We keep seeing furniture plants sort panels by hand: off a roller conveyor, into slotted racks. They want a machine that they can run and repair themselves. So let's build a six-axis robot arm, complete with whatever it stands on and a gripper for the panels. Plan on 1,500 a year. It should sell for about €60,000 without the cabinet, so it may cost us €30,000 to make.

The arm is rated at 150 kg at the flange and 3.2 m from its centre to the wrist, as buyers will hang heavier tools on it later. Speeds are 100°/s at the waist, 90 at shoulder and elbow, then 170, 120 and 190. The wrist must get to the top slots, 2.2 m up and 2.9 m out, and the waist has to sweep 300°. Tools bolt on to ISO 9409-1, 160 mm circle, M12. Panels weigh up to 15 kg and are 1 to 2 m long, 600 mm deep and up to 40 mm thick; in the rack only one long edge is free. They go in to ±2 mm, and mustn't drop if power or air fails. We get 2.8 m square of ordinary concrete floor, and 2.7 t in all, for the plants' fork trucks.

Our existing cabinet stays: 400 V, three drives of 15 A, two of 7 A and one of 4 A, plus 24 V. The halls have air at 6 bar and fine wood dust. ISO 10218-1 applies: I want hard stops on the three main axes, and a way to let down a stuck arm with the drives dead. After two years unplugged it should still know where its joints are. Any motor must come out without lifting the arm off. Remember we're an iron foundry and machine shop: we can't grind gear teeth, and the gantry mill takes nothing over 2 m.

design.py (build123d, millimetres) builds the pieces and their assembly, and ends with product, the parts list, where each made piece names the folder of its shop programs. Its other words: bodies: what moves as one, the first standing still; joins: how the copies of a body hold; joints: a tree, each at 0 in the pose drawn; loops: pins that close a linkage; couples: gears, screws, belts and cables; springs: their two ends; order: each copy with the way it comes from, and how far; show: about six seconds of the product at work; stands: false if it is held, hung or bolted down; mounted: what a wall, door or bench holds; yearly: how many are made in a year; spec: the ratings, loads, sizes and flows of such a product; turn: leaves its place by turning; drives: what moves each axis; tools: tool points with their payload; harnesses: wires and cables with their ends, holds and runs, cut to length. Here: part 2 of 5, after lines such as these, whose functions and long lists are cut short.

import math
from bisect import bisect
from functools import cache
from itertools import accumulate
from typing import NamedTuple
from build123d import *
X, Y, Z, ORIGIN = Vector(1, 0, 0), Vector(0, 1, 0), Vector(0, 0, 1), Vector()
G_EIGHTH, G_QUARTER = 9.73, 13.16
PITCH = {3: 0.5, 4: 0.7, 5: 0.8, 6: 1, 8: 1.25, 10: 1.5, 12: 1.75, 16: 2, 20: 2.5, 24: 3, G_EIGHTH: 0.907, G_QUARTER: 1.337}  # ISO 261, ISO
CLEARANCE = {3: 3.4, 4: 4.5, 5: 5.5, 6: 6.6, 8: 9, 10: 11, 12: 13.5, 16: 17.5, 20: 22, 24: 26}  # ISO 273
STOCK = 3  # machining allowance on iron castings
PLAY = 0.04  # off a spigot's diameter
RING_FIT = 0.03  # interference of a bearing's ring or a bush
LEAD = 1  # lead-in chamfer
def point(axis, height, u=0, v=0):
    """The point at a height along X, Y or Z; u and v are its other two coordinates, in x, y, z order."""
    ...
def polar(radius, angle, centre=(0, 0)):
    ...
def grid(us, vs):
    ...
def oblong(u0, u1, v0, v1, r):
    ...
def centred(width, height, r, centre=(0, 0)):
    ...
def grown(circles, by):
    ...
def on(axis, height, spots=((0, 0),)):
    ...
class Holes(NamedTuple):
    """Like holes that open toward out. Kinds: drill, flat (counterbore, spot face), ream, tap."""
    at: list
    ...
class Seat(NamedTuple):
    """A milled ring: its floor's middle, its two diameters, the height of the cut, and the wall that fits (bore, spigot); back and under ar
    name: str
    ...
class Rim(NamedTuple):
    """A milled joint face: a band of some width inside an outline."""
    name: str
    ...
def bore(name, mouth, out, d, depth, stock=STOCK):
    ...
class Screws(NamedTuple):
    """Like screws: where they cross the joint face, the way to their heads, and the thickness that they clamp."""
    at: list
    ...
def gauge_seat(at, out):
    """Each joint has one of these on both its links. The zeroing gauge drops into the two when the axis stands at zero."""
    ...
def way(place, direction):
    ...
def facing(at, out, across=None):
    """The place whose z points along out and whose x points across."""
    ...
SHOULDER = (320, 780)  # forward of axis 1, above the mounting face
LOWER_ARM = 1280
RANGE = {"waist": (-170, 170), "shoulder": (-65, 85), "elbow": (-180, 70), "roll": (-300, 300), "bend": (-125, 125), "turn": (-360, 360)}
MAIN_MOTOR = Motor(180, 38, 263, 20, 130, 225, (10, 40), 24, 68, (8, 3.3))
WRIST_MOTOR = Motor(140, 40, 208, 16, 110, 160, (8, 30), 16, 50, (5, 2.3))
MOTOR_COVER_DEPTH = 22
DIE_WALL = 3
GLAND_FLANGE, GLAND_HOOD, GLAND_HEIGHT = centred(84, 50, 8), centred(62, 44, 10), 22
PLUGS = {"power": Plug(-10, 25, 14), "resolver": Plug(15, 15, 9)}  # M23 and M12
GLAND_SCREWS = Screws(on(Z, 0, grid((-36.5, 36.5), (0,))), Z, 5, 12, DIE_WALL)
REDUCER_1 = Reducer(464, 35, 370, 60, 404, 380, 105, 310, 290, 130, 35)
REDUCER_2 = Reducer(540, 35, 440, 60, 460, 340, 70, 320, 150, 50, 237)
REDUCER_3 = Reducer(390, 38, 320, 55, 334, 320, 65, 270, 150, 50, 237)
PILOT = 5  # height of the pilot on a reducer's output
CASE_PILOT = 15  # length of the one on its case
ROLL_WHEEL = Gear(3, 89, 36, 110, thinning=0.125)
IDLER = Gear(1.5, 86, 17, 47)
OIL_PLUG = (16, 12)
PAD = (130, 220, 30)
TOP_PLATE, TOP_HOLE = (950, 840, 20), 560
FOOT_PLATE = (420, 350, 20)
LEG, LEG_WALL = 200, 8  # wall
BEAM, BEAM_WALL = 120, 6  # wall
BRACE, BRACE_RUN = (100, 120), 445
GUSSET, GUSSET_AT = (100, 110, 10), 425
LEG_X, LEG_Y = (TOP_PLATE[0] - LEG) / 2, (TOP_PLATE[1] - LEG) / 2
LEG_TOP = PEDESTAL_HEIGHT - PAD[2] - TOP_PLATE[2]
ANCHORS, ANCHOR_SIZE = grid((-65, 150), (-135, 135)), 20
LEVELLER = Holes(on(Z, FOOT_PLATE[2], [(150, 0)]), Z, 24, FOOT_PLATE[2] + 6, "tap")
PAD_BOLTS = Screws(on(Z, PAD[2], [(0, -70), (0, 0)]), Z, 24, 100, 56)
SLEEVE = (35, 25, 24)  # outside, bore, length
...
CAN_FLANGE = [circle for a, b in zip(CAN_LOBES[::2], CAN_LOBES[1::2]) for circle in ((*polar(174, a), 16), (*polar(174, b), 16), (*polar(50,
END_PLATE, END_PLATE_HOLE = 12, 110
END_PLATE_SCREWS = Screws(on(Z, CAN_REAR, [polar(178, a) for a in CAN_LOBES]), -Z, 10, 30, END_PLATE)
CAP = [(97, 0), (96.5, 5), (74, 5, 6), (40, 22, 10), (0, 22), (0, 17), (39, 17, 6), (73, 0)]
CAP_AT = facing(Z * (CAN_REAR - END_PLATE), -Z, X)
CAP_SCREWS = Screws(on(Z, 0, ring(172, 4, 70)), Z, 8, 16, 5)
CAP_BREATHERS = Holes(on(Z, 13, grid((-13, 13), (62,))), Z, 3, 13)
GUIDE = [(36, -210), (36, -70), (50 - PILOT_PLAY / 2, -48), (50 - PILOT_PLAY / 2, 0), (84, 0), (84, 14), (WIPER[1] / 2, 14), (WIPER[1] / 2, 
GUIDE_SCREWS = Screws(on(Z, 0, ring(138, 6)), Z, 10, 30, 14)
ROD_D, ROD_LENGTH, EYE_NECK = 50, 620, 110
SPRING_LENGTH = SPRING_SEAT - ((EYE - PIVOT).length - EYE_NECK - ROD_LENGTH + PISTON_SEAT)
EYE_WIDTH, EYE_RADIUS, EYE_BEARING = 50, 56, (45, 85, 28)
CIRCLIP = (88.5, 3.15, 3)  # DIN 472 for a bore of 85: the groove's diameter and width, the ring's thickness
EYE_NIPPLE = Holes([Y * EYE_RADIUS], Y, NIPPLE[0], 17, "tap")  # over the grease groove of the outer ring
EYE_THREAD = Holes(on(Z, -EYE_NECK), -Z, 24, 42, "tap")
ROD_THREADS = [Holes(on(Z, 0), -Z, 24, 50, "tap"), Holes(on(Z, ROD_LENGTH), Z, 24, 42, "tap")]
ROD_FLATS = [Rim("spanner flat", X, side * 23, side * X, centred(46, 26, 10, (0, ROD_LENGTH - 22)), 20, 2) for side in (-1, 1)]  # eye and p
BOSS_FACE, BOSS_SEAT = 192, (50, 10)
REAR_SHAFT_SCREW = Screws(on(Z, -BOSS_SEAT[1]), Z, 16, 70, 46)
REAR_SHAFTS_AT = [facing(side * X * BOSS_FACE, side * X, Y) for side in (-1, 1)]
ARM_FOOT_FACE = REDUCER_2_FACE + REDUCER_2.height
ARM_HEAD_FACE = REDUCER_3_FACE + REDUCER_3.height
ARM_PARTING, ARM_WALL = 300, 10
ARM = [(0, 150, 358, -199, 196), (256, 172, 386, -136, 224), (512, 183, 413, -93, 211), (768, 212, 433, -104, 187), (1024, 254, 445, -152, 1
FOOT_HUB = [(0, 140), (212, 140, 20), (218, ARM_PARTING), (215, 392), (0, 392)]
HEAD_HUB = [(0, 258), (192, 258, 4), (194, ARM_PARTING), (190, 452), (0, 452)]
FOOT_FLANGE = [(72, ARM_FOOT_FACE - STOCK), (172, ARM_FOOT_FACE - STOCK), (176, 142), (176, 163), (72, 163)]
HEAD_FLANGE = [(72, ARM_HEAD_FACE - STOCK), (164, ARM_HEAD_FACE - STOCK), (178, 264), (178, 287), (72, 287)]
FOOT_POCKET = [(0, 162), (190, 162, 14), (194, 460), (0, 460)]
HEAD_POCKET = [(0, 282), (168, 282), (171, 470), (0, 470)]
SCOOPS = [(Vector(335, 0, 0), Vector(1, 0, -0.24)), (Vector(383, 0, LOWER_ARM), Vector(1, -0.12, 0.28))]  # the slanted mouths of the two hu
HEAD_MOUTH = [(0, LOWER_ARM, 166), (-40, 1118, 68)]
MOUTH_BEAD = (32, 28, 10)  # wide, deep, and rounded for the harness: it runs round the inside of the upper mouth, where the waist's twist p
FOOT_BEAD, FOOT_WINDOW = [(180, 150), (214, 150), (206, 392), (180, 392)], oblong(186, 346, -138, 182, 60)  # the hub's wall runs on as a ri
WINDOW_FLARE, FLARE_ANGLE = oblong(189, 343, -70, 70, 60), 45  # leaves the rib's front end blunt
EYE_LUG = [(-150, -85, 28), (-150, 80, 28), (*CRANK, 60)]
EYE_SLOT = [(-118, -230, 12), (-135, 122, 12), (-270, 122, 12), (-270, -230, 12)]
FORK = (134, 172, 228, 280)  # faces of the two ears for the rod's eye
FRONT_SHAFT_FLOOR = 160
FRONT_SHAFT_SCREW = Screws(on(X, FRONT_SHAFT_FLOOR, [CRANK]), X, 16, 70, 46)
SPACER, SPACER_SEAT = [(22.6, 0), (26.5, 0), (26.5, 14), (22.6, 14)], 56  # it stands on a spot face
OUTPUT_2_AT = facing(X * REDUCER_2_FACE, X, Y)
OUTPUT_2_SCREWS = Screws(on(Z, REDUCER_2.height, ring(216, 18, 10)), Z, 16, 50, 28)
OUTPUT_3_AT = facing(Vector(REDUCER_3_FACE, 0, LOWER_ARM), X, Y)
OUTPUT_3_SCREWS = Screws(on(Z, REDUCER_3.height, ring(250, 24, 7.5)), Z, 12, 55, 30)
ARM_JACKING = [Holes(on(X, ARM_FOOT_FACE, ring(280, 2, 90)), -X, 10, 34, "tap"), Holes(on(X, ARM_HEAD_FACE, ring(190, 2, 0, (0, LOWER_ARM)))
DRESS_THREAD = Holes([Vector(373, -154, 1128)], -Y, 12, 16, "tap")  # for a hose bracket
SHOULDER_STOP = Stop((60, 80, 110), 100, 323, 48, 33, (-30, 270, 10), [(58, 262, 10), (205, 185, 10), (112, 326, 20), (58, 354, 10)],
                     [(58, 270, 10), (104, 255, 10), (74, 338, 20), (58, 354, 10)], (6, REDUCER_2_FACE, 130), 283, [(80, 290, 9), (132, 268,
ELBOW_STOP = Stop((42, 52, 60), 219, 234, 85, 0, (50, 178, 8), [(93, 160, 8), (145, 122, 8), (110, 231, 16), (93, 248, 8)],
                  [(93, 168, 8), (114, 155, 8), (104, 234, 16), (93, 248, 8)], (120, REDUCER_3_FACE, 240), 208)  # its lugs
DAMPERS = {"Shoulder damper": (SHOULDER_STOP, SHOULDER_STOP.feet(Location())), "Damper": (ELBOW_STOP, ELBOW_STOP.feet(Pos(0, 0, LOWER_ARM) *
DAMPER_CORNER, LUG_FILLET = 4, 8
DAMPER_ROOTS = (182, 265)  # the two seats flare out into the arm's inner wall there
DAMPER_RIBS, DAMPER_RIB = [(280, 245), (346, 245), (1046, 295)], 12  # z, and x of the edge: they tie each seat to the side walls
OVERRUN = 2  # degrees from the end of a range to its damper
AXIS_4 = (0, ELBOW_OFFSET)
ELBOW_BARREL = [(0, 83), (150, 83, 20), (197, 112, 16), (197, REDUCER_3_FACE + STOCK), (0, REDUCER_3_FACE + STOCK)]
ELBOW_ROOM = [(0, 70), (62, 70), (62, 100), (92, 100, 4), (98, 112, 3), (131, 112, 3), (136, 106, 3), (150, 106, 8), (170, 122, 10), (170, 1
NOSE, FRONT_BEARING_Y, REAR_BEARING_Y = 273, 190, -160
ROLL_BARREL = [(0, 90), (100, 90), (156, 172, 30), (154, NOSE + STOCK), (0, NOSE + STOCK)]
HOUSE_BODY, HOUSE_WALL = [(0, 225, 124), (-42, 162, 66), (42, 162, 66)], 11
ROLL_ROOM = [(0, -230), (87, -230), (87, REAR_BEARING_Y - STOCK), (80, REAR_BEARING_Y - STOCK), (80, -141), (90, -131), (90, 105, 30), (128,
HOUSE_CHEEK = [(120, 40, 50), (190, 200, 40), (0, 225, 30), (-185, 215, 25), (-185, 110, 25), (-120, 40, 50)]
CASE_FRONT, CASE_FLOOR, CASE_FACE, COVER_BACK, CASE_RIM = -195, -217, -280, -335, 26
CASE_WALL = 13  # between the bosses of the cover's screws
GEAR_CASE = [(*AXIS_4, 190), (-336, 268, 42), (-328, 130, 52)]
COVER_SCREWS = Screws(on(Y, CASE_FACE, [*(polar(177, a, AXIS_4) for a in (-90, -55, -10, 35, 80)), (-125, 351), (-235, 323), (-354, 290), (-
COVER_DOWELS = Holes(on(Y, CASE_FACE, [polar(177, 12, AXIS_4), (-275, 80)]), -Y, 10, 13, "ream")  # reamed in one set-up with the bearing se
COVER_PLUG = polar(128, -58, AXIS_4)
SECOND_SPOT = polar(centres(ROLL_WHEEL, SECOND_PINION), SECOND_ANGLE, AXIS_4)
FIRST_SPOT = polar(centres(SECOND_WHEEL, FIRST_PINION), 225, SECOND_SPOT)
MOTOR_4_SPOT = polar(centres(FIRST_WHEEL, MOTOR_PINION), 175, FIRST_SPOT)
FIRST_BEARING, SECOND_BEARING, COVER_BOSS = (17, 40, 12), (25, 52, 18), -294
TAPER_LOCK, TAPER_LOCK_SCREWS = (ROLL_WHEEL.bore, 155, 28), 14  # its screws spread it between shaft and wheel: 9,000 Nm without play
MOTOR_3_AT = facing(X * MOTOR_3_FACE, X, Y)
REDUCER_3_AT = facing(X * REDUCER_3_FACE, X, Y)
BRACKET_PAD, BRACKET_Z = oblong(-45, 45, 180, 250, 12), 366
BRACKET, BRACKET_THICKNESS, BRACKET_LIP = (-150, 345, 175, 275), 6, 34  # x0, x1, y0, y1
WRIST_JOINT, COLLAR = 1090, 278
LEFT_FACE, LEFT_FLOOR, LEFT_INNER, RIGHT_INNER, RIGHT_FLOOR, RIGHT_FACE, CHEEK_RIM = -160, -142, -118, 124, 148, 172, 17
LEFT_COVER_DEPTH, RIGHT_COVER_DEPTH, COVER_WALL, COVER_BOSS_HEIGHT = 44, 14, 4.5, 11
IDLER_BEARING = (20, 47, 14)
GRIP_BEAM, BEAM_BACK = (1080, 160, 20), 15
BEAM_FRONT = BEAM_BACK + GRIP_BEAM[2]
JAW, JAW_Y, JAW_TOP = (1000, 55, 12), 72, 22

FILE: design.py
JAW_SCREWS = Screws(on(Z, JAW_TOP, grid((0,), (JAW_Y - 14, JAW_Y + 14))), Z, 8, 35, 23)
SHELF, SHELF_Z = (124, 110, 25), -81
SHELF_SCREWS = Screws(on(Y, 0, grid((-50, 50), (SHELF_Z + SHELF[2] / 2,))), -Y, 10, 40, GRIP_BEAM[2])
# Double-acting cylinders to ISO 15552, bore 40: at 6 bar each clamps with 750 N, less its friction. The valves rest on the closing side, and a check valve keeps the air in when the supply fails.
CYLINDER_BORE, CYLINDER_STROKE, CYLINDER_ROD, ROD_END = 40, 80, 16, 30
CLAMP_TRAVEL = 50  # until the pad meets the fixed jaw; the rest of the stroke is reserve
CYLINDER, CYLINDER_CAP, CYLINDER_BOSS, TIE_ROD = (54, 105 + CYLINDER_STROKE), 30, (35, 20), 6
CYLINDER_AT = Pos(0, JAW_Y, SHELF_Z)
CYLINDER_SCREWS = Screws(on(Z, 0, grid((-19, 19), (-19, 19))), Z, 6, 40, SHELF[2])
CYLINDER_PORTS = Holes(on(Y, CYLINDER[0] / 2, grid((0,), (-CYLINDER_CAP / 2, CYLINDER_CAP / 2 - CYLINDER[1]))), Y, G_QUARTER, 8, "tap")
THROTTLE, THROTTLE_SPOUT, THROTTLE_SPLAY = (18, 22), Vector(26, 0, 12), 15
SENSOR, SENSOR_AT = (50, 40, 22), facing(Y * BEAM_FRONT, Y, X)  # looks at the panel's edge between the jaws
SENSOR_SCREWS = Screws(on(Z, 0, grid((-18, 18), (0,))), Z, 5, 30, SENSOR[2])


# ---------------------------------------------------------------- Cable clamps and oil plugs
class Clamp(NamedTuple):
    """A rubber-lined block clamp: foot on z = 0, the cable along x. A tapped one is screwed from outside, through the wall."""
    bore: float
    centre: float
    tapped: bool = False

    def size(self):
        return 40 if self.bore > 30 else 30 if self.bore > 22 else 20

    def height(self):
        return self.centre + self.size() / 2 + 5

    def screws(self):
        spots = on(Z, 0, grid((0,), (-self.size() / 2 - 7, self.size() / 2 + 7)))
        return Screws(spots, -Z, 6, 30, 18) if self.tapped else Screws(spots, Z, 6, 5 * math.ceil((self.height() + 6) / 5), self.height())


TRUNK_CLAMP, ARM_CLAMP, WRIST_CLAMP, TUBE_CLAMP = Clamp(36, 28), Clamp(36, 45, True), Clamp(17, 20), Clamp(17, 60, True)
FRAME_CLAMP, HOSE_CLAMP, BEND_CLAMP = Clamp(19, 22), Clamp(25, 21), Clamp(9.5, 20)
WAIST_CLAMP, ELBOW_CLAMP, FEED_CLAMP = Clamp(42, 55), Clamp(36, 55), Clamp(20, 22)
WAIST_CLAMP_AT = facing(Vector(0, WAIST_CLAMP.centre, 610), -Y, Z)  # holds the harness on axis 1, so that the waist only twists it
FEED_CLAMP_AT = facing(Vector(-140, 94, 620), -Y, -X)
BRANCH_CLAMP_AT = facing(Vector(-110, 62, 440), Z, X)
# The gripper's hoses are clamped on each side of roll, bend and turn, so that each free length follows one axis. The hose arm reaches round the tip of the fork.
HOSE_ARM, HOSE_ARM_THICKNESS = (-282, -100, 58, 184, -35, -5), 6  # x0, x1, y0, y1, z0, z1
HOSE_ARM_Z = sum(HOSE_ARM[4:]) / 2
HOSE_ARM_SCREWS = Screws(on(X, HOSE_ARM[1], grid((70, 95), (HOSE_ARM_Z,))), -X, 6, 16, HOSE_ARM_THICKNESS)
HOSE_TAB_X, HOSE_TAB_THICKNESS = -455, 10  # under the beam; its clamp points at axis 6
HOSE_TAB = oblong(HOSE_TAB_X - 32, HOSE_TAB_X + 32, -23, BEAM_FRONT - 1, 6)
HOSE_TAB_SCREWS = Screws(on(Z, -GRIP_BEAM[1] / 2, grid((HOSE_TAB_X - 24, HOSE_TAB_X + 24), (BEAM_BACK + GRIP_BEAM[2] / 2,))), -Z, 6, 20, HOSE_TAB_THICKNESS)
HOSE_CLAMPS_AT = [facing(Vector(-105, 215, BRACKET_Z + BRACKET_THICKNESS), Z, X), facing(Vector(LEFT_FACE - LEFT_COVER_DEPTH, -150, 0), -X, point(X, 0, *polar(1, 45))),
                  facing(Vector(HOSE_ARM[0] + 32, HOSE_ARM[3] - HOSE_ARM_THICKNESS, HOSE_ARM_Z), -Y, point(Y, 0, *polar(1, 252))),
                  facing(Vector(HOSE_TAB_X, 6, -GRIP_BEAM[1] / 2 - HOSE_TAB_THICKNESS), -Z, Vector(*polar(1, 165))),
                  facing(Vector(70, 215, BRACKET_Z + BRACKET_THICKNESS), Z, X)]  # the last keeps the hoses off the bracket's screws
BASE_CLAMP_AT = facing(Vector(0, -345, 54), Z, Y)
FRAME_CLAMP_AT = facing(Vector(205, 10, 452), Z, X)
ARM_CLAMP_AT = facing(Vector(386, 55, 420), -X, Z)
ELBOW_CLAMP_AT = facing(Vector(HEAD_FLANGE[-1][1] + 1, -18, 1110), X, Z)  # in the upper mouth: the harness leaves it across axis 3
BRACKET_CLAMP_AT = facing(Vector(300, 215, BRACKET_Z + BRACKET_THICKNESS), Z, X)
HOUSE_CLAMP_AT = facing(Vector(-215, -250, 44), -Z, Y)
TUBE_CLAMP_AT = facing(Vector(-TUBE_CLAMP.centre, WRIST_JOINT - 110, 0), X, Y)  # at the far end, so that the whole tube shares the roll's twist
SHIELD, SHIELD_THICKNESS = [(-170, -62, 10), (-170, 95, 10), (-340, 110, 10), (-340, 10, 10), (-222, -62, 10)], 1.5
SHIELD_SCREWS = Screws(on(X, LEFT_FLOOR, grid((-190,), (30, 85))), -X, 6, 12, SHIELD_THICKNESS)
BEND_CLAMP_AT = facing(Vector(LEFT_FLOOR - SHIELD_THICKNESS, -200, -38), -X, Y)
OIL_PLUGS = {"frame": [(Vector(70, -100, DECK - 4), Z), (Vector(-95, 10, DECK - 4), Z), (point(X, -78, *polar(172, 60, SHOULDER)), -X), (DRAIN_2, -Z)],
             "house": [(Vector(85, -116, 0), -X), (Vector(85, 0, -116), -X), (Vector(-170, CASE_FRONT, 105), Y), (Vector(-175, CASE_FRONT, 305), Y)],
             "wrist": [(Vector(RIGHT_INNER + 2, -160, z), -X) for z in (-42, 92)], "reducer 1": [(DRAIN_1, -Z)], "gear cover": [(point(Y, COVER_BACK - 2, *COVER_PLUG), -Y)]}


# ================================================================ Sketches, and features that add to the part being built
CUT = Mode.SUBTRACT


def outline(circles, axis=Z, height=0):
    """The face inside the circles and their tangents."""
    normals = [math.atan2(b[1] - a[1], b[0] - a[0]) - math.acos((a[2] - b[2]) / math.dist(a[:2], b[:2])) for a, b in zip(circles, circles[1:] + circles[:1])]
    rim = lambda c, angle: point(axis, height, c[0] + c[2] * math.cos(angle), c[1] + c[2] * math.sin(angle))
    edges = []
    for k, circle in enumerate(circles):
        start, end = normals[k - 1], normals[k]
        sweep = (end - start) % math.tau - (math.tau if circle[2] < 0 else 0)
        edges += [Edge.make_three_point_arc(rim(circle, start), rim(circle, start + sweep / 2), rim(circle, end)), Edge.make_line(rim(circle, end), rim(circles[(k + 1) % len(circles)], end))]
    return Face(Wire(edges))


def polygon(corners):
    """The face inside corners (u, v) or (u, v, fillet)."""
    face = Face(Wire.make_polygon([corner[:2] for corner in corners]))
    for corner in corners:
        if len(corner) == 3:
            face = face.fillet_2d(corner[2], [face.vertices().sort_by_distance((*corner[:2], 0))[0]])
    return face


def chamfered(profile, size=0.5):
    """The profile with its square outside corners broken."""
    turn = sum(a[0] * b[1] - a[1] * b[0] for a, b in zip(profile, profile[1:] + profile[:1]))
    corners = []
    for before, here, after in zip(profile[-1:] + profile[:-1], profile, profile[1:] + profile[:1]):
        a, b = Vector(*before) - Vector(*here), Vector(*after) - Vector(*here)
        square = here[0] > 0 and abs(a.dot(b)) < 1e-9 and a.cross(b).Z * turn < 0 and min(a.length, b.length) > 2 * size
        corners += [tuple(Vector(*here) + leg.normalized() * size)[:2] for leg in (a, b)] if square else [here]
    return corners


def stepped(steps):
    """The profile of a shaft from its steps (diameter, from)."""
    return [(0, steps[0][1]), *[corner for (d, a), (_, b) in zip(steps, steps[1:]) for corner in ((d / 2, a), (d / 2, b))], (0, steps[-1][1])]


def sleeve(inside, outside, length, start=0):
    return [(inside / 2, start), (outside / 2, start), (outside / 2, start + length), (inside / 2, start + length)]


def revolved(profile, axis=Z, spot=(0, 0), mode=Mode.ADD):
    centre, across = point(axis, 0, *spot), Z if axis != Z else Y
    revolve(Plane(centre, across, across.cross(axis)) * polygon(profile), Axis(centre, axis), mode=mode)


def extruded(circles, axis, start, end, draft=0, edge=0, both=False, place=Location(), mode=Mode.ADD):
    """The outline from start to end, narrowing by the draft, with the far edge (or both) rounded."""
    face, along = outline(circles, axis, start), axis * (end - start)
    if draft:
        solid = Solid.make_loft([face.outer_wire(), outline(grown(circles, -along.length * math.tan(math.radians(draft))), axis, end).outer_wire()], ruled=True)
    else:
        solid = Solid.extrude(face, along)
    if edge:
        ends = solid.edges().group_by(Axis(ORIGIN, along))
        solid = solid.fillet(edge, ends[-1] + ends[0] if both else ends[-1])
    add(place * solid, mode=mode)


def boss(d, axis, start, end, spot=(0, 0), edge=0, mode=Mode.ADD):
    revolved([(0, start), (d / 2, start), (d / 2, end, edge) if edge else (d / 2, end), (0, end)], axis, spot, mode)


def lofted(sections, mode=Mode.ADD):
    """A smooth body through level outlines (z, circles)."""
    add(Solid.make_loft([outline(circles, Z, z).outer_wire() for z, circles in sections]), mode=mode)


def section(y, x0, x1, z0, z1, above, below, mid):
    """The outline across Y, widest at the height mid. Its fullness is 2 for an ellipse, and 6 for nearly a rectangle."""
    x, half, edges = (x0 + x1) / 2, (x1 - x0) / 2, []
    for high, power in ((z1 - mid, above), (z0 - mid, below)):
        turns = [k * math.pi / 400 for k in range(401)]
        fine = [Vector(x + half * math.copysign(abs(math.cos(t)) ** (2 / power), math.cos(t)), y, mid + high * round(math.sin(t), 9) ** (2 / power)) for t in turns]
        run = [0, *accumulate((b - a).length for a, b in zip(fine, fine[1:]))]
        spots = [(bisect(run, s := run[-1] * k / 12) - 1, s) for k in range(1, 12)]
        points = [fine[0], *(fine[i] + (fine[i + 1] - fine[i]) * ((s - run[i]) / (run[i + 1] - run[i])) for i, s in spots), fine[-1]]
        edges.append(Edge.make_spline(points, [Z * math.copysign(run[-1] / 12, side * high) for side in (1, -1)], parameters=list(range(13)), scale=False))
    return Wire(edges)


def flowing(rows, count, mode=Mode.ADD):
    """A smooth body along Y. It is lofted through so many sections at even steps, on curves that pass through the rows and never overshoot them."""
    steps = [math.hypot(b[0] - a[0], max(abs(v - u) for u, v in zip(a[1:5], b[1:5]))) for a, b in zip(rows, rows[1:])]
    rates = [[(v - u) / h for u, v in zip(a, b)] for a, b, h in zip(rows, rows[1:], steps)]
    slopes = [rates[0], *([2 * p * q / (p + q) if p * q > 0 else 0 for p, q in zip(a, b)] for a, b in zip(rates, rates[1:])), rates[-1]]
    run, sections = [0, *accumulate(steps)], []
    for s in (run[-1] * i / (count - 1) for i in range(count)):
        k = min(bisect(run, s), len(steps)) - 1
        t, h = (s - run[k]) / steps[k], steps[k]
        sections.append(section(*[(1 + 2 * t) * (1 - t) ** 2 * a + t * (1 - t) ** 2 * h * p + t * t * (3 - 2 * t) * b + t * t * (t - 1) * h * q for a, b, p, q in zip(*rows[k:k + 2], *slopes[k:k + 2])]))
    add(Solid.make_loft(sections), mode=mode)


def within(rows, wall):
    """The rows of the room inside a flowing body."""
    near = zip(rows[:1] + rows[:-1], rows, rows[1:] + rows[-1:])
    return [(row[0], *(row[i] + wall * math.hypot(1, (b[i] - a[i]) / (b[0] - a[0])) * (1 if i % 2 else -1) for i in range(1, 5)), *row[5:]) for a, row, b in near]


def pilot_hole(holes):
    """The drill that goes first: its diameter, and its depth to the shoulder."""
    if holes.kind == "tap":
        return round(holes.d - PITCH[holes.d] + 0.01, 1), holes.depth + 2 * PITCH[holes.d]
    return (holes.d - 0.3, holes.depth + 0.2) if holes.kind == "ream" else (holes.d, holes.depth)


def drilled(*patterns):
    tools = []
    for holes in patterns:
        d, depth = pilot_hole(holes)
        wide = [(holes.d / 2, 0), (holes.d / 2, -holes.depth), (d / 2, -holes.depth)] if d < holes.d else [(d / 2, 0)]
        tip = depth + (0 if holes.kind == "flat" else 0.3 * d)
        tool = Solid.revolve(Plane.XZ * polygon([(0, 0), *wide, (d / 2, -depth), (0, -tip)]), 360, Axis.Z)
        tools += [facing(p, holes.out) * tool for p in holes.at]
    if tools:
        add(tools, mode=CUT)


def seat_profile(seat):
    """What the mill takes for a seat, with the lead-in of a bore."""
    r, inner = seat.d / 2, max(seat.inner, 0) / 2
    mouth = [(r, seat.high - LEAD), (r + LEAD, seat.high)] if seat.wall == "bore" else [(r, seat.high)]
    return [(inner, 0), (r, 0), *mouth, (inner, seat.high)]


def milled(*cuts):
    add([Solid.extrude(outline(grown(cut.circles, 3), cut.axis, cut.height), cut.out * cut.high) if isinstance(cut, Rim)
         else facing(cut.at, cut.out) * Solid.revolve(Plane.XZ * polygon(seat_profile(cut)), 360, Axis.Z) for cut in cuts], mode=CUT)


def quarters(circles):
    """The outline and its mirror images about both axes."""
    return [[(sx * u, sy * v, r) for u, v, r in circles][::sx * sy] for sx in (-1, 1) for sy in (-1, 1)]


def motor_seat(name, motor, place, wall, d=0, kind=""):
    out = way(place, -Z)
    face = Seat(f"{name} face", place.position, out, d or motor.circle + 30, motor.spigot - 8, wall=kind)
    if kind == "back":
        return [bore(f"{name} bore", place.position - out * wall, -out, motor.spigot, wall + STOCK + 1), face]
    return [face, bore(f"{name} bore", place.position, out, motor.spigot, wall + 1)]


def case_seat(name, reducer, place):
    out = way(place, Z)
    return [Seat(f"{name} face", place.position, out, reducer.flange_d + 8, reducer.spigot - 8), bore(f"{name} bore", place.position, out, reducer.spigot, CASE_PILOT + 2)]


def output_seat(name, reducer, place, high=STOCK):
    at, out = (place * Pos(0, 0, reducer.height)).position, way(place, -Z)
    return [Seat(f"{name} face", at, out, reducer.output_d + 18, reducer.pilot - 8, high), bore(f"{name} bore", at, out, reducer.pilot, PILOT + 2)]


def clamp_pad(clamp, place, depth):
    extruded(centred(36, clamp.size() + 34, 8), Z, 0, -depth, edge=3 * clamp.tapped, place=place)


def clamp_holes(clamp, place):
    screws = clamp.screws().moved(place)
    return [screws.spot(6), screws.clear()] if clamp.tapped else [screws.tapped()]


def plug_holes(link, wall):
    return [holes for at, out in OIL_PLUGS[link] for holes in (Holes([at + out * 5], out, 26, 5, "flat"), Holes([at], out, OIL_PLUG[0], wall + 4, "tap"))]


def stop_lug(stop, place, side):
    """A lug that a damper meets: it reaches across the reducer's flange, and its back runs out into the barrel as a buttress."""
    (start, face, reach), sided = stop.spans, lambda circles: [(side * u, v, r) for u, v, r in circles][::side]
    foot = [stop.toe, *stop.root[1:]]
    sections = ((foot, start), (foot, face - STOCK), (stop.root, stop.x - stop.block[0] / 2 - STOCK), (stop.tip, reach))
    with BuildPart() as lug:
        add(Solid.make_loft([outline(sided(circles), X, x).outer_wire() for circles, x in sections], ruled=True))
        revolved([(0, face + STOCK), (stop.clear, face + STOCK, LUG_FILLET), (stop.clear, reach), (0, reach)], X, mode=CUT)
        if stop.pocket:
            extruded(sided(stop.pocket), X, start, face - 2 * LUG_FILLET, draft=3, edge=4, mode=CUT)
    return place * stop.turn(side) * lug.part


def board_screws(size):
    return Screws(on(Z, 0, grid((6 - size[0] / 2, size[0] / 2 - 6), (6 - size[1] / 2, size[1] / 2 - 6)) + [(0, 0)]), Z, 4, 10, BOARD_THICKNESS)


# ================================================================ Pedestal
def box_section(width, height, wall):
    return Face(outline(centred(width, height, 2 * wall)).outer_wire(), [outline(centred(width - 2 * wall, height - 2 * wall, wall)).outer_wire()])


def make_beam(length):
    with BuildPart() as beam:
        extrude(box_section(BEAM, BEAM, BEAM_WALL), length, Z)
    return beam.part


LEG_HOLES = [ISLAND_SCREWS.moved(Pos(LEG_X, LEG_Y, -FOOT_PLATE[2]) * ISLAND_AT).tapped(LEG_WALL)]


def make_leg(holes=()):
    with BuildPart() as leg:
        extrude(box_section(LEG, LEG, LEG_WALL), LEG_TOP - FOOT_PLATE[2], Z)
        drilled(*holes)
    return leg.part


BRACE_HALF = (BRACE_RUN * math.sqrt(2) - BRACE[1]) / 2


def make_brace():
    with BuildPart() as brace:
        extrude(box_section(*BRACE, BEAM_WALL), BRACE_RUN, Z, both=True)
        for end in (-1, 1):
            split(bisect_by=Plane(Z * end * BRACE_HALF, z_dir=(0, 1, -end)))
    return brace.part


def make_foot_plate():
    with BuildPart() as plate:
        extruded(centred(*FOOT_PLATE[:2], 5), Z, 0, FOOT_PLATE[2])
        drilled(Holes(on(Z, FOOT_PLATE[2], ANCHORS), Z, CLEARANCE[ANCHOR_SIZE], FOOT_PLATE[2]), LEVELLER)
    return plate.part


def make_gusset():
    width, height, thickness = GUSSET
    with BuildPart() as gusset:
        extrude(polygon([(0, 0), (width, 0), (width, 12), (12, height), (0, height)]), thickness, Z)
    return gusset.part


def make_top_plate():
    with BuildPart() as plate:
        extruded(centred(*TOP_PLATE[:2], 10), Z, 0, TOP_PLATE[2])
        Hole(TOP_HOLE / 2)
        with Locations(*BASE_BOLTS.at):
            Hole(15)
    return plate.part


PAD_HOLES = [Holes(PAD_BOLTS.at[1:], Z, SLEEVE[0], 6, "flat"), PAD_BOLTS.tapped(PAD[2])]


def make_pad():
    with BuildPart() as pad:
        extruded(centred(*PAD[:2], 4), Z, 0, PAD[2])
        drilled(*PAD_HOLES)
    return pad.part


def make_turned(profile, *holes):
    """A lathe piece with its edges broken."""
    with BuildPart() as piece:
        revolved(chamfered(profile))
        drilled(*holes)
    return piece.part


GUIDE_SLEEVE = sleeve(SLEEVE[1], SLEEVE[0] - PLAY, SLEEVE[2] - 6)


def make_guide_sleeve():
    return make_turned(GUIDE_SLEEVE)


# ================================================================ Base
@cache
def base_casting():
    with BuildPart() as base:
        revolved(BASE_BELL)
        for pocket, angles in ((BASE_POCKET, POCKET_ANGLES), (SHORT_POCKET, SHORT_POCKET_ANGLES)):
            extruded(grown(pocket, 4), Z, 160, POCKET_FLOOR, draft=4, edge=7, place=[Rot(0, 0, angle) for angle in angles], mode=CUT)
        for wall in quarters(RECESS_WALL):
            extruded(wall, Z, 10, POCKET_FLOOR - 4)
        for recess in quarters(BOLT_RECESS):
            extruded(recess, Z, FOOT_TOP, 170, draft=-2, mode=CUT)
        for foot, sole in zip(quarters(BASE_FOOT), quarters(BASE_SOLE)):
            extruded(foot, Z, 8, FOOT_TOP, draft=2, edge=5)
            extruded(sole, Z, 8, -STOCK, draft=5)
        extruded(BOX, Z, BOX_TOP, BOX_BOTTOM, edge=6)
        extruded(grown(TUNNEL, BOX_WALL - 1), Y, BOX_FRONT - 5, -222)
        extruded(BOX_ROOM, Z, BOX_TOP + 10, BOX_BOTTOM + BOX_WALL, edge=4, mode=CUT)
        extruded(TUNNEL, Y, BOX_FRONT - 25, -200, mode=CUT)
        for window in BOX_WINDOWS:
            extruded(window, Y, BOX_REAR - 1, BOX_REAR + BOX_WALL + 1, mode=CUT)
        extruded(STOP_WEB, Z, NECK_TOP - 1, 142, edge=5, both=True)
        extruded(STOP_LUG, Z, 135, STOP_TOP, edge=4, both=True)
        extruded(MARK_PAD, Z, 0, -MARK_PAD_DEPTH, place=MARK_AT)
        clamp_pad(TRUNK_CLAMP, BASE_CLAMP_AT, 24)
        for p in EARTH_SCREWS.at:
            boss(EARTH_BOSS, Z, BOX_BOTTOM + STOCK, p.Z + 2, (p.X, p.Y))
        for p in BASE_COVER_SCREWS.at:
            boss(COVER_BOSS_D, Z, BOX_TOP, BOX_TOP - COVER_BOSS_D, (math.copysign(BOX_HALF - BOX_WALL - 1, p.X), p.Y), edge=4)
    return base.part


BASE_SOLES = [Rim("sole", Z, 0, -Z, sole, 40) for sole in quarters(BASE_SOLE)]
BASE_TOP = case_seat("reducer 1", REDUCER_1, REDUCER_1_AT)
BASE_HOLES = [BASE_BOLTS.spot(3, 48), Holes(BASE_BOLTS.at, -Z, CLEARANCE[BASE_BOLTS.size], FOOT_TOP + 1, "flat"), SLEEVE_SEATS, CASE_1_SCREWS.moved(REDUCER_1_AT).tapped(), MARK_SCREWS.moved(MARK_AT).tapped(), BASE_COVER_SCREWS.tapped(),
              gauge_seat(Vector(-233, 0, 220), -X),
              BLANK_SCREWS.moved(BLANK_AT).tapped(BOX_WALL), SOCKET_PLATE_SCREWS.moved(SOCKET_AT).tapped(BOX_WALL), *clamp_holes(TRUNK_CLAMP, BASE_CLAMP_AT), EARTH_SCREWS._replace(grip=0).spot(2, EARTH_BOSS + 2), EARTH_SCREWS.tapped()]


def make_base():
    with BuildPart() as base:
        add(base_casting())
        milled(*BASE_SOLES, *BASE_TOP)
        drilled(TOE_HOLES, *BASE_HOLES)
    return base.part


def make_base_cover():
    notch = [(38, BOX_FRONT), (38, -329, 8), (-56, -329, 20), (-98, BOX_FRONT)]
    with BuildPart() as cover:
        extrude(Pos(0, 0, BOX_TOP) * polygon([(-BOX_HALF, BOX_REAR - 6, 12), (BOX_HALF, BOX_REAR - 6, 12), (BOX_HALF, BOX_FRONT, 60), *notch, (-BOX_HALF, BOX_FRONT, 60)]), SHEET, Z)
        drilled(BASE_COVER_SCREWS.clear())
    return cover.part


def make_blank_plate():
    with BuildPart() as plate:
        extruded(centred(*BLANK_PLATE, 4), Z, 0, SHEET)
        drilled(BLANK_SCREWS.clear())
    return plate.part


SOCKET_THREADS = [screws.moved(Pos(*spot, SOCKET_THICKNESS)).tapped(SOCKET_THICKNESS) for screws, spot in ((POWER_SCREWS, POWER_AT), (SIGNAL_SCREWS, SIGNAL_AT))]


def make_connector_plate():
    with BuildPart() as plate:
        extruded(centred(*SOCKET_PLATE, 4), Z, 0, SOCKET_THICKNESS)
        extruded(centred(*POWER_CUTOUT, 3, POWER_AT), Z, 0, SOCKET_THICKNESS, mode=CUT)
        with Locations(SIGNAL_AT):
            Hole(SIGNAL_CUTOUT / 2)
        drilled(SOCKET_PLATE_SCREWS.clear(), *SOCKET_THREADS)
    return plate.part


def angle_section(foot, height, thickness):
    """A sheet bent up once at the origin, with an inside radius of one thickness and a half; its foot runs to -u."""
    t = thickness
    return polygon([(-foot, 0), (0, 0, 2.5 * t), (0, height), (-t, height), (-t, t, 1.5 * t), (-foot, t)])


def make_zero_mark():
    (width, height, thickness), notch = MARK_PLATE, [(MARK_NOTCH, 0), (0, -MARK_NOTCH), (-MARK_NOTCH, 0)]
    with BuildPart() as mark:
        extrude(polygon([(-width / 2, 0, 3), (-width / 2, -height, 3), (width / 2, -height, 3), (width / 2, 0, 3), *notch]), thickness, Z)
        drilled(MARK_SCREWS.clear())
    return mark.part


# ================================================================ Frame
BOARD_SCREWS = [board_screws(MEASURING_BOARD).moved(MEASURING_BOARD_AT), board_screws(BRAKE_BOARD).moved(BRAKE_BOARD_AT), BATTERY_SCREWS.moved(BATTERY_AT)]

STANDOFF_FEET = [p + X * STANDOFF[2] for screws in BOARD_SCREWS[1:] for p in screws.at]
BOARD_POSTS = BOARD_SCREWS[0]._replace(at=BOARD_SCREWS[0].at + STANDOFF_FEET)


@cache
def frame_casting():
    with BuildPart() as frame:
        lofted([(z, oblong(*row)) for z, *row in COLUMN])
        extruded(COLUMN_ARCH, Y, 90, 140, mode=CUT)
        lofted([(z, oblong(*row)) for z, *row in COLUMN_ROOM], CUT)
        extruded(grown(RECESS, RECESS_RIM), X, RECESS_FACE - STOCK, RECESS_FLOOR + 18, edge=6)
        extruded(COLUMN_WEB, X, RECESS_FLOOR - 4, RECESS_FLOOR + 14)
        extruded(WEB_WINDOW, X, RECESS_FLOOR - 5, RECESS_FLOOR + 15, mode=CUT)
        revolved(TURNTABLE)
        revolved(SHOULDER_HOUSING, X, SHOULDER)
        extruded(SHOULDER_RIB, Y, 108, 132, edge=6, both=True)
        for limit, side in zip(RANGE["shoulder"], (-1, 1)):
            add(stop_lug(SHOULDER_STOP, Pos(0, *SHOULDER) * Rot(-limit - side * OVERRUN, 0, 0), side))
        lofted(CRADLE_SADDLE)
        boss(DRAIN_BOSS, Z, SUMP[0][1], DRAIN_2.Z - STOCK, (DRAIN_2.X, DRAIN_2.Y), edge=3)
        for side, cradle in ((-1, LEFT_CRADLE), (1, RIGHT_CRADLE)):
            inner, outer = BALANCER_X + side * EAR_GAP, BALANCER_X + side * (EAR_GAP + EAR_WIDTH)
            lofted([(z, oblong(*row)) for z, *row in cradle])
            revolved([(0, inner), (EAR_RADIUS, inner, 2), (EAR_RADIUS, outer, 2), (0, outer)], X, TRUNNION)
            boss(EAR_BORE - 2 * STOCK, X, inner - side * 5, outer + side * 5, TRUNNION, mode=CUT)
        lofted([(z, oblong(*row)) for z, *row in CRADLE_ROOM], CUT)
        for core in CRADLE_CORES:
            boss(CRADLE_CORE, X, *core, mode=CUT)
        for p in CRADLE_SCREWS.at:
            boss(30, X, p.X - 20, p.X, (p.Y, p.Z), edge=2)
        for p in SKIRT_SCREW.at:
            boss(26, X, p.X + 10, p.X, (p.Y, p.Z), edge=2)
        extruded(MOTOR_1_PAD, Z, DECK + STOCK, DECK - 34, edge=10)
        boss(134, Z, 410, DECK)
        boss(STOP_BOSS, Z, STOP_PIN_TOP + 36, STOP_PIN_TOP - STOP_PIN_SEAT, (0, STOP_RADIUS), edge=4)
        extruded(POINTER, Z, *POINTER_Z, edge=3, both=True, place=POINTER_AT)
        clamp_pad(TRUNK_CLAMP, FRAME_CLAMP_AT, 32)
        clamp_pad(FRAME_CLAMP, BRANCH_CLAMP_AT, 20)
        clamp_pad(WAIST_CLAMP, WAIST_CLAMP_AT, 55)
        clamp_pad(FEED_CLAMP, FEED_CLAMP_AT, 20)
        revolved(UNDER_TURNTABLE, mode=CUT)
        for start, end in HUB_WEBS:
            revolve(Rot(0, 0, start) * (Plane.XZ * polygon(HUB_WEB)), Axis.Z, end - start)
        revolved(PINION_WELL, Z, MOTOR_1_SPOT, CUT)
        revolved(SHOULDER_ROOM, X, SHOULDER, CUT)
        extruded(SUMP, X, *SUMP_X, edge=4, both=True, mode=CUT)
        boss(DRAIN_WELL[0], Z, SUMP[0][1], DRAIN_WELL[1], (DRAIN_2.X, DRAIN_2.Y), mode=CUT)
        extruded(RECESS, X, RECESS_FACE - 10, RECESS_FLOOR, edge=5, mode=CUT)
        for *spot, radius, _ in RECESS_ENTRIES.values():
            boss(2 * radius, Y, 90, 140, spot, mode=CUT)
        with Locations(*[facing(p, -X) for p in BOARD_POSTS.at]), Locations((0, 0, -5)):
            Cone(7, 4.5, 14)
    return frame.part


def ear_seats(side):
    mouth = point(X, BALANCER_X + side * (EAR_GAP + EAR_WIDTH), *TRUNNION)
    floor = mouth - side * X * EAR_RECESS[1]
    return [Seat("ear recess", floor, side * X, EAR_RECESS[0], 60, EAR_RECESS[1]), bore("ear bore", floor, side * X, EAR_BORE, EAR_WIDTH - EAR_RECESS[1] + 1)]


GEAR_RELIEF = WAIST_SEAL_Z + WAIST_SEAL[2] + 3
FRAME_BOTTOM = [*output_seat("reducer 1", REDUCER_1, REDUCER_1_AT), bore("waist seal", Z * WAIST_SEAL_Z, -Z, WAIST_SEAL[1], WAIST_SEAL[2] + 1, stock=21),
                Seat("relief for the centre gear", Z * GEAR_RELIEF, -Z, WAIST_SEAL[0] + 6, TUBE_BORE - 8, 2), bore("way of the protection tube", Z * GEAR_RELIEF, -Z, TUBE_BORE, DECK - GEAR_RELIEF + 1)]
FRAME_TOP = [Rim("motor 1 pad", Z, DECK, Z, MOTOR_1_PAD, 46), motor_seat("motor 1", MAIN_MOTOR, MOTOR_1_AT, 8)[1]]
FRAME_RIGHT = case_seat("reducer 2", REDUCER_2, REDUCER_2_AT)
FRAME_LEFT = [*motor_seat("motor 2", MAIN_MOTOR, MOTOR_2_AT, 8, 260), Rim("recess rim", X, RECESS_FACE, -X, grown(RECESS, RECESS_RIM), RECESS_RIM), *ear_seats(-1)]
COLUMN_HOLES = Holes(COLUMN_SCREWS.at, -Z, CLEARANCE[COLUMN_SCREWS.size], DECK - FRAME_FACE, "flat")
COLUMN_WELLS = COLUMN_SCREWS.spot(COLUMN_HOLES.depth - COLUMN_SCREWS.grip)
FRAME_HOLES = [DECK_SCREWS.spot(44), DECK_SCREWS.clear(), MAIN_MOTOR.screws().moved(MOTOR_1_AT).tapped(25), MAIN_MOTOR.screws().moved(MOTOR_2_AT).tapped(29),
               CASE_2_SCREWS.moved(REDUCER_2_AT).tapped(), GUIDE_TUBE_SCREWS.moved(Pos(0, 0, DECK)).tapped(), RECESS_SCREWS.tapped(), CRADLE_SCREWS.tapped(), SKIRT_SCREW.tapped(),
               Holes([STOP_PIN_AT.position - Z * STOP_PIN_SEAT], -Z, STOP_PIN[0], STOP_PIN_SEAT, "flat"), STOP_PIN_HOLES[0]._replace(at=[STOP_PIN_AT.position]),
               *clamp_holes(TRUNK_CLAMP, FRAME_CLAMP_AT), *clamp_holes(FRAME_CLAMP, BRANCH_CLAMP_AT), *clamp_holes(WAIST_CLAMP, WAIST_CLAMP_AT), *clamp_holes(FEED_CLAMP, FEED_CLAMP_AT),
               Holes([DRAIN_2], -Z, 14, DRAIN_WELL[1] - DRAIN_2.Z + 2), *plug_holes("frame", 22), *FRAME_JACKING, gauge_seat(Vector(-251.5, 0, 312), -X), gauge_seat(point(X, 34, *polar(SHOULDER_HOUSING[6][0], 0, SHOULDER)), Y),
               Holes([(POINTER_AT * Pos(POINTER[0][0] + 3, 0, POINTER_Z[1])).position], Z, 4, POINTER_Z[1] - POINTER_Z[0] + 1),
               *[holes for nipple in EAR_NIPPLES for holes in (Holes(nipple.at, Z, 5, EAR_RADIUS - EAR_BORE / 2 + 1), nipple)],
               BOARD_POSTS._replace(grip=0).spot(3, 12), BOARD_POSTS.tapped()]


def make_frame():
    with BuildPart() as frame:
        add(frame_casting())
        milled(*FRAME_BOTTOM, *FRAME_TOP, *FRAME_RIGHT, *ear_seats(1), *FRAME_LEFT)
        drilled(*FRAME_HOLES, COLUMN_HOLES, COLUMN_WELLS)
    return frame.part


def make_protection_tube():
    with BuildPart() as tube:
        extruded(GUIDE_TUBE_FLANGE, Z, 0, GUIDE_TUBE_SCREWS.grip)
        Hole(GUIDE_TUBE[1][0])
        revolved(GUIDE_TUBE)
        drilled(GUIDE_TUBE_SCREWS.clear())
    return tube.part


STOP_PIN_PROFILE = sleeve(0, STOP_PIN[0] - 0.1, STOP_PIN[1])


def make_stop_pin():
    return make_turned(STOP_PIN_PROFILE, *STOP_PIN_HOLES)


def make_recess_cover():
    with BuildPart() as cover:
        extruded(grown(RECESS, RECESS_RIM), X, RECESS_FACE, RECESS_FACE - SHEET)
        extruded(LID_WINDOW, X, RECESS_FACE, RECESS_FACE - SHEET, mode=CUT)
        drilled(RECESS_SCREWS.clear(), LID_SCREWS.tapped(SHEET))
    return cover.part


GUARD_THREADS = GUARD_SCREWS.moved(GUARD_AT).tapped(SHEET)


def make_battery_lid():
    with BuildPart() as lid:
        extruded(grown(LID_WINDOW, 16), X, RECESS_FACE - SHEET, LID_FACE)
        drilled(LID_SCREWS.clear(), GUARD_THREADS, Holes([(GUARD_AT * Pos(spot)).position for spot in BUTTON_SPOTS], -X, BUTTON[1] + 1, SHEET + 1))
    return lid.part


def make_button_guard():
    with BuildPart() as guard:
        extruded(centred(*GUARD, 6), Z, 0, GUARD_THICKNESS)
        with Locations(*BUTTON_SPOTS):
            Hole(BUTTON_WELL / 2)
        drilled(GUARD_SCREWS.clear())
    return guard.part


def make_board(size, *pegs):
    with BuildPart() as board:
        Box(*size, BOARD_THICKNESS, align=(Align.CENTER, Align.CENTER, Align.MIN))
        drilled(board_screws(size).clear()._replace(d=4.3), *pegs)
    return board.part


def make_motor_cover(motor):
    with BuildPart() as cover:
        extruded(motor.outline(), Z, 0, MOTOR_COVER_DEPTH, draft=1.5, edge=3)
        extruded(grown(motor.outline(), -DIE_WALL), Z, 0, MOTOR_COVER_DEPTH - DIE_WALL, draft=2.5, edge=1.5, mode=CUT)
        with Locations(*motor.cover_screws().at):
            Cone(5.6, 6.2, MOTOR_COVER_DEPTH - 2, align=(Align.CENTER, Align.CENTER, Align.MIN))
            Cone(3.4, 2.75, MOTOR_COVER_DEPTH, align=(Align.CENTER, Align.CENTER, Align.MIN), mode=CUT)
    return cover.part


GLAND_HOLES = [*[Holes([Vector(plug.x, 0, GLAND_HEIGHT)], Z, plug.d, DIE_WALL + 1) for plug in PLUGS.values()], GLAND_SCREWS.clear()]


def make_gland_cover(holes=True):
    with BuildPart() as cover:
        extruded(GLAND_FLANGE, Z, 0, DIE_WALL, draft=3)
        extruded(GLAND_HOOD, Z, DIE_WALL, GLAND_HEIGHT, draft=4, edge=6)
        extruded(grown(GLAND_HOOD, -2.5), Z, 0, GLAND_HEIGHT - DIE_WALL, draft=4, edge=3.5, mode=CUT)
        if holes:
            drilled(*GLAND_HOLES)
    return cover.part


# ================================================================ Gears
def toothed(gear):
    """The face of a spur gear with 20 degree involute teeth and a gap on +x."""
    pitch_r, pressure = gear.module * gear.teeth / 2, math.radians(20)
    base_r, root_r = pitch_r * math.cos(pressure), pitch_r - 1.25 * gear.module
    involute = lambda r: math.sqrt(max((r / base_r) ** 2 - 1, 0)) - math.acos(min(base_r / r, 1))
    half = lambda r: math.degrees((math.pi / 2 - gear.thinning / gear.module) / gear.teeth + involute(pitch_r) - involute(r))
    start = max(base_r, pitch_r - 0.9 * gear.module)
    flank = [start + (gear.tip() - start) * k / 2 for k in range(3)]
    trochoid = lambda r: math.degrees((math.pi / 2 + 2.5 * math.tan(pressure) - gear.thinning / gear.module) / gear.teeth - math.acos(root_r / r) + math.sqrt(r ** 2 - root_r ** 2) / pitch_r)
    step, edges = 360 / gear.teeth, []
    for k in range(gear.teeth):
        middle = (k + 0.5) * step
        up, down = ([polar(r, middle + side * half(r)) for r in flank] for side in (-1, 1))
        rise, fall = ([polar(r, middle + side * trochoid(r)) for r in (root_r, (2 * root_r + start) / 3)] for side in (-1, 1))
        edges += [Edge.make_three_point_arc(*rise, up[0]), Edge.make_three_point_arc(*up), Edge.make_line(up[2], down[2]), Edge.make_three_point_arc(*down[::-1]),
                  Edge.make_three_point_arc(down[0], *fall[::-1]), Edge.make_line(fall[0], polar(root_r, middle + step - trochoid(root_r)))]
    return Face(Wire(edges))


def keyway(gear):
    Box(gear.bore / 2 + gear.key[1], gear.key[0], gear.width, align=(Align.MIN, Align.CENTER, Align.MIN), mode=CUT)


def gear_bore(gear, tight=0):
    r = (gear.bore - tight) / 2
    return [(r + 0.5, gear.width), (r, gear.width - 0.5), (r, 0.5), (r + 0.5, 0)]


def make_gear(gear, tight=0, holes=()):
    with BuildPart() as wheel:
        extrude(toothed(gear), gear.width, Z)
        revolved([(0, gear.width), *gear_bore(gear, tight), (0, 0)], mode=CUT)
        if gear.key:
            keyway(gear)
        drilled(*holes)
    return wheel.part


ROLL_LIP = ROLL_WHEEL.width - TAPER_LOCK[2]  # centres the wheel on its shaft
ROLL_BORE = [*gear_bore(ROLL_WHEEL._replace(bore=TAPER_LOCK[1]))[:2], (TAPER_LOCK[1] / 2, ROLL_LIP), ((ROLL_WHEEL.bore + PLAY / 2) / 2, ROLL_LIP), *gear_bore(ROLL_WHEEL, -PLAY / 2)[2:]]


def make_roll_wheel():
    with BuildPart() as wheel:
        extrude(toothed(ROLL_WHEEL), ROLL_WHEEL.width, Z)
        revolved([(0, ROLL_WHEEL.width), *ROLL_BORE, (0, 0)], mode=CUT)
    return wheel.part


IDLER_LIP = IDLER.width - IDLER_BEARING[2]
IDLER_BORE = [*gear_bore(IDLER, RING_FIT / 2)[:2], ((IDLER.bore - RING_FIT / 2) / 2, IDLER_LIP), (20.5, IDLER_LIP), (20.5, 0)]


def make_idler():
    with BuildPart() as idler:
        extrude(toothed(IDLER), IDLER.width, Z)
        revolved([(0, IDLER.width), *IDLER_BORE, (0, 0)], mode=CUT)
    return idler.part


def teeth_start(steps, gear):
    return next(start for d, start in steps if d == 2 * gear.tip())


def make_pinion_shaft(steps, gear):
    start = teeth_start(steps, gear)
    with BuildPart() as shaft:
        revolved(chamfered(stepped(steps)))
        extrude(Pos(0, 0, start) * Face(Wire.make_circle(gear.tip() + 1), [toothed(gear).outer_wire()]), gear.width, Z, mode=CUT)
    return shaft.part


# ================================================================ Balancer
@cache
def balancer_casting():
    with BuildPart() as can:
        extruded(CAN_FLANGE, Z, CAN_REAR - STOCK, CAN_REAR + 45, edge=2.5)
        for side in (-1, 1):
            revolved([(0, side * 140), (62, side * 140), (48, side * 180, 10), (46, side * (BOSS_FACE + STOCK)), (0, side * (BOSS_FACE + STOCK))], X)
        boss(30, Y, 150, CAN_PLUG.Y, (0, CAN_PLUG.Z), edge=2)
        boss(2 * CAN[0][0] + 6, Z, CAN_REAR - 10, SPRING_SEAT, mode=CUT)
        revolved(CAN)
    return can.part


CAN_REAR_FACE = [Seat("end plate face", Z * CAN_REAR, -Z, 386, 304)]
CAN_NOSE_SEATS = [Seat("guide face", Z * CAN_NOSE, Z, 184, 90), bore("guide bore", Z * CAN_NOSE, Z, 100, CAN_NOSE - SPRING_SEAT + 1)]
CAN_BOSSES = [[Seat("trunnion face", side * X * BOSS_FACE, side * X, 98, 0), bore("trunnion seat", side * X * BOSS_FACE, side * X, *BOSS_SEAT, stock=25)] for side in (-1, 1)]
CAN_HOLES = [END_PLATE_SCREWS.tapped(45), GUIDE_SCREWS.moved(Pos(0, 0, CAN_NOSE)).tapped(CAN_NOSE - SPRING_SEAT), *[REAR_SHAFT_SCREW.moved(place).tapped(28) for place in REAR_SHAFTS_AT], CAN_PLUG_SCREW.tapped(16)]


def make_balancer_housing():
    with BuildPart() as can:
        add(balancer_casting())
        milled(*CAN_REAR_FACE, *CAN_NOSE_SEATS, *CAN_BOSSES[0], *CAN_BOSSES[1])
        drilled(*CAN_HOLES)
    return can.part


def make_end_plate():
    with BuildPart() as plate:
        extruded(CAN_FLANGE, Z, CAN_REAR, CAN_REAR - END_PLATE)
        boss(END_PLATE_HOLE, Z, CAN_REAR, CAN_REAR - END_PLATE, mode=CUT)
        drilled(END_PLATE_SCREWS.clear(), CAP_SCREWS.moved(CAP_AT).tapped(END_PLATE))
    return plate.part


CAP_HOLES = [CAP_SCREWS.clear(), CAP_BREATHERS]


def make_balancer_cap(holes=True):
    with BuildPart() as cap:
        revolved(CAP)
        with Locations(*CAP_BREATHERS.at):
            Cone(4.5, 3.5, 5, align=(Align.CENTER, Align.CENTER, Align.MAX))
        if holes:
            drilled(*CAP_HOLES)
    return cap.part


def make_rod_guide():
    return make_turned(GUIDE, GUIDE_SCREWS.clear())


def make_piston_rod():
    with BuildPart() as rod:
        boss(ROD_D, Z, 0, ROD_LENGTH)
        milled(*ROD_FLATS)
        drilled(*ROD_THREADS)
    return rod.part


EYE_OUTLINE = [(0, 0, EYE_RADIUS), (-24, 6 - EYE_NECK - STOCK, 6), (24, 6 - EYE_NECK - STOCK, 6)]
EYE_BORE = bore("bearing bore", X * EYE_WIDTH / 2, X, EYE_BEARING[1] - RING_FIT, (EYE_WIDTH + EYE_BEARING[2]) / 2, stock=4.5)
EYE_END = Seat("rod face", Z * -EYE_NECK, -Z, 84, 0)
EYE_GROOVE = Seat("circlip groove", X * EYE_BEARING[2] / 2, X, CIRCLIP[0], 0, CIRCLIP[1], "groove")


def rod_eye_casting():
    with BuildPart() as eye:
        extruded(EYE_OUTLINE, X, -EYE_WIDTH / 2, EYE_WIDTH / 2, edge=3, both=True)
        boss(76, X, -EYE_WIDTH, EYE_WIDTH, mode=CUT)
    return eye.part


def make_rod_eye():
    with BuildPart() as eye:
        add(rod_eye_casting())
        milled(EYE_BORE, EYE_END, EYE_GROOVE)
        drilled(EYE_THREAD, EYE_NIPPLE)
    return eye.part


def make_spring(name):
    wire, outside = SPRINGS[name][:2]
    with BuildPart() as spring:
        revolved(sleeve(outside - 2 * wire, outside, SPRING_LENGTH))
    return spring.part


# ================================================================ Lower arm
def arm_sections(inset=0):
    """Six-sided sections, widest at the parting, bevelled toward the outer face."""
    sections = []
    for z, x0, x1, y0, y1 in ARM:
        bevel, draft = 45 + (x1 - 45 - ARM_PARTING) / 4, 22 + (ARM_PARTING - x0) / 25
        circles = [(x1 - 45, y0 + bevel, 45), (x1 - 45, y1 - bevel, 45), (ARM_PARTING, y1 - 30, 30), (x0 + 22, y1 - draft, 22), (x0 + 22, y0 + draft, 22), (ARM_PARTING, y0 + 30, 30)]
        sections.append((z, grown(circles, -inset)))
    return sections


def scoop(at, normal, mode):
    with Locations(facing(at, normal, Y - normal * normal.Y / normal.dot(normal))):
        Box(600, 600, 200, align=(Align.CENTER, Align.CENTER, Align.MIN), mode=mode)


def damper_seat(stop, feet, corner=6):
    """The outline of the block that carries two dampers back to back."""
    spots = [(foot * Pos(0, end * stop.block[1] / 2, -corner)).position for foot in feet for end in (1, -1)]
    return [(p.Y, p.Z, corner) for p in spots]


def arm_room():
    """The hollow of the lower arm, which leaves a bead at each end, and ribs behind the dampers."""
    (at, normal), (width, depth, radius) = SCOOPS[1], MOUTH_BEAD
    with BuildPart() as beads:
        extruded(grown(HEAD_MOUTH, width), X, ARM_HEAD_FACE, HEAD_POCKET[-1][1])
        extruded(grown(HEAD_MOUTH, -1), X, ARM_HEAD_FACE, HEAD_POCKET[-1][1], mode=CUT)
        scoop(at - X * depth, normal, Mode.INTERSECT)
        fillet(beads.faces().filter_by(Plane(ORIGIN, z_dir=normal)).edges(), radius)
        revolved(FOOT_BEAD, X)
        extruded(FOOT_WINDOW, Z, 0, ARM[1][0], mode=CUT)
        extruded(WINDOW_FLARE, Z, 0, 240, place=Rot(-FLARE_ANGLE, 0, 0), mode=CUT)
        for z, edge in DAMPER_RIBS:
            extruded(oblong(ARM_FOOT_FACE, edge, z - DAMPER_RIB / 2, z + DAMPER_RIB / 2, 5), Y, -250, 250)
    with BuildPart() as room:
        lofted(arm_sections(ARM_WALL))
        add(beads.part, mode=CUT)
    return room.part


@cache
def lower_arm_casting():
    head, room = (0, LOWER_ARM), arm_room()
    with BuildPart() as arm:
        lofted(arm_sections())
        revolved(FOOT_HUB, X)
        revolved(HEAD_HUB, X, head)
        for (stop, feet), root in zip(DAMPERS.values(), DAMPER_ROOTS):
            flare = root - stop.x - stop.block[0] / 2 - STOCK
            extruded(damper_seat(stop, feet), X, root - flare, stop.x - stop.block[0] / 2, edge=2)
            extruded(grown(damper_seat(stop, feet), flare), X, root, root - flare, draft=45)
        for at, normal in SCOOPS:
            scoop(at, normal, CUT)
        extruded(HEAD_MOUTH, X, ARM_PARTING, HEAD_POCKET[-1][1], mode=CUT)
        revolved(FOOT_POCKET, X, mode=CUT)
        revolved(HEAD_POCKET, X, head, CUT)
        add(room, mode=CUT)
        revolved(FOOT_FLANGE, X)
        revolved(HEAD_FLANGE, X, head)
        for spot in ((0, 0), head):
            boss(REDUCER_2.pilot - 2 * STOCK, X, 120, 310, spot, mode=CUT)
        extruded(EYE_LUG, X, FORK[0], FORK[3], edge=6, both=True)
        extruded(EYE_SLOT, X, FORK[1], FORK[2], mode=CUT)
        boss(SPACER_SEAT - STOCK, X, FORK[0], FORK[1] + STOCK, CRANK)
        revolved(stepped([(48, FORK[2]), (88, FORK[3]), (0, FOOT_HUB[-1][1])]), X, CRANK, CUT)
        clamp_pad(ARM_CLAMP, ARM_CLAMP_AT, 23)
        clamp_pad(ELBOW_CLAMP, ELBOW_CLAMP_AT, 23)
    return arm.part


ARM_INSIDE = [*output_seat("reducer 2", REDUCER_2, OUTPUT_2_AT), *output_seat("reducer 3", REDUCER_3, OUTPUT_3_AT)]
ARM_OUTSIDE = [bore("outer ear", point(X, FORK[3], *CRANK), X, 54, FORK[3] - FORK[2] + 1)]
INNER_EAR = Holes(on(X, FORK[1] + STOCK, [CRANK]), X, EYE_BEARING[0], FORK[1] + STOCK - FRONT_SHAFT_FLOOR, "flat")
SPACER_FACE = Seat("seat of the spacer", point(X, FORK[1], *CRANK), X, SPACER_SEAT, 0)
ARM_HOLES = [*[holes for screws in (OUTPUT_2_SCREWS.moved(OUTPUT_2_AT), OUTPUT_3_SCREWS.moved(OUTPUT_3_AT)) for holes in (screws.spot(14), screws.clear())],
             FRONT_SHAFT_SCREW.tapped(FRONT_SHAFT_FLOOR - FORK[0]), *ARM_JACKING, DRESS_THREAD,
             gauge_seat(Vector(175, 213.5, 0), Y), gauge_seat(Vector(310, -194, LOWER_ARM), -Y),
             *[stop.screws().moved(foot).tapped() for stop, feet in DAMPERS.values() for foot in feet], *clamp_holes(ARM_CLAMP, ARM_CLAMP_AT), *clamp_holes(ELBOW_CLAMP, ELBOW_CLAMP_AT)]


def make_lower_arm():
    with BuildPart() as arm:
        add(lower_arm_casting())
        milled(*ARM_INSIDE, *ARM_OUTSIDE, SPACER_FACE)
        drilled(INNER_EAR, *ARM_HOLES)
    return arm.part


def make_damper(stop):
    with BuildPart() as damper:
        extruded(centred(*stop.block[:2], DAMPER_CORNER), Z, 0, stop.block[2])
        drilled(*stop.holes())
    return damper.part

# ================================================================ Arm house
GEAR_SHAFTS = [(FIRST_SPOT, FIRST_BEARING), (SECOND_SPOT, SECOND_BEARING)]
RING_SHOULDER = 3  # each outer ring is pressed home on this ledge


def motor_pads(motor, place, d):
    """A ring and four bosses under a motor that sits where no cutter can face the whole wall."""
    with Locations(place * Pos(0, 0, 1)):
        Cylinder(d / 2, 2 * STOCK + 2)
        with Locations(*motor.screws().at):
            Cylinder(motor.screw[0] + 1, 2 * STOCK + 2)


def motor_pad_holes(motor, place, wall, cutter):
    screws = motor.screws().moved(place)
    return [screws._replace(grip=0).spot(STOCK, cutter), screws.tapped(wall)]


@cache
def arm_house_casting():
    with BuildPart() as house:
        revolved(ROLL_BARREL, Y, AXIS_4)
        extruded(HOUSE_BODY, Y, CASE_FLOOR, FRONT_BEARING_Y)
        revolved(ELBOW_BARREL, X)
        extruded(HOUSE_CHEEK, X, 100, 128, edge=14)
        extruded(GEAR_CASE, Y, CASE_FACE - STOCK, CASE_FRONT + 1, edge=12)
        extruded(centred(142, 142, 16, MOTOR_4_SPOT), Y, CASE_FLOOR, CASE_FRONT + STOCK)
        boss(78, Y, CASE_FLOOR, CASE_FRONT + 8, SECOND_SPOT, edge=5)
        extruded(BRACKET_PAD, Z, 340, BRACKET_Z + STOCK)
        for limit, side in zip(RANGE["elbow"], (1, -1)):
            add(stop_lug(ELBOW_STOP, Rot(180 + limit - side * OVERRUN, 0, 0), side))
        extruded(grown(GEAR_CASE, -CASE_WALL), Y, CASE_FACE - 10, CASE_FLOOR, edge=4, mode=CUT)
        for p in COVER_SCREWS.at + COVER_DOWELS.at:
            boss(CASE_RIM - 2, Y, CASE_FLOOR + STOCK, CASE_FACE - STOCK, (p.X, p.Z))
        clamp_pad(WRIST_CLAMP, HOUSE_CLAMP_AT, 22)
        motor_pads(MAIN_MOTOR, MOTOR_3_AT, 152)
        extruded(grown(HOUSE_BODY, -HOUSE_WALL), Y, -143, 158, edge=8, both=True, mode=CUT)
        revolved(ROLL_ROOM, Y, AXIS_4, CUT)
        revolved(ELBOW_ROOM, X, mode=CUT)
        boss(WRIST_MOTOR.spigot - 2 * STOCK, Y, CASE_FLOOR - 5, CASE_FRONT + 5, MOTOR_4_SPOT, mode=CUT)
    return house.part


def bearing_pockets(face, out):
    return [bore(f"bearing {size[1]}", point(Y, face, *spot), out, size[1] - RING_FIT / 2, size[2], stock=size[1] / 2) for spot, size in GEAR_SHAFTS]


HOUSE_RIGHT = case_seat("reducer 3", REDUCER_3, REDUCER_3_AT)
HOUSE_LEFT = motor_seat("motor 3", MAIN_MOTOR, MOTOR_3_AT, 8, 154)
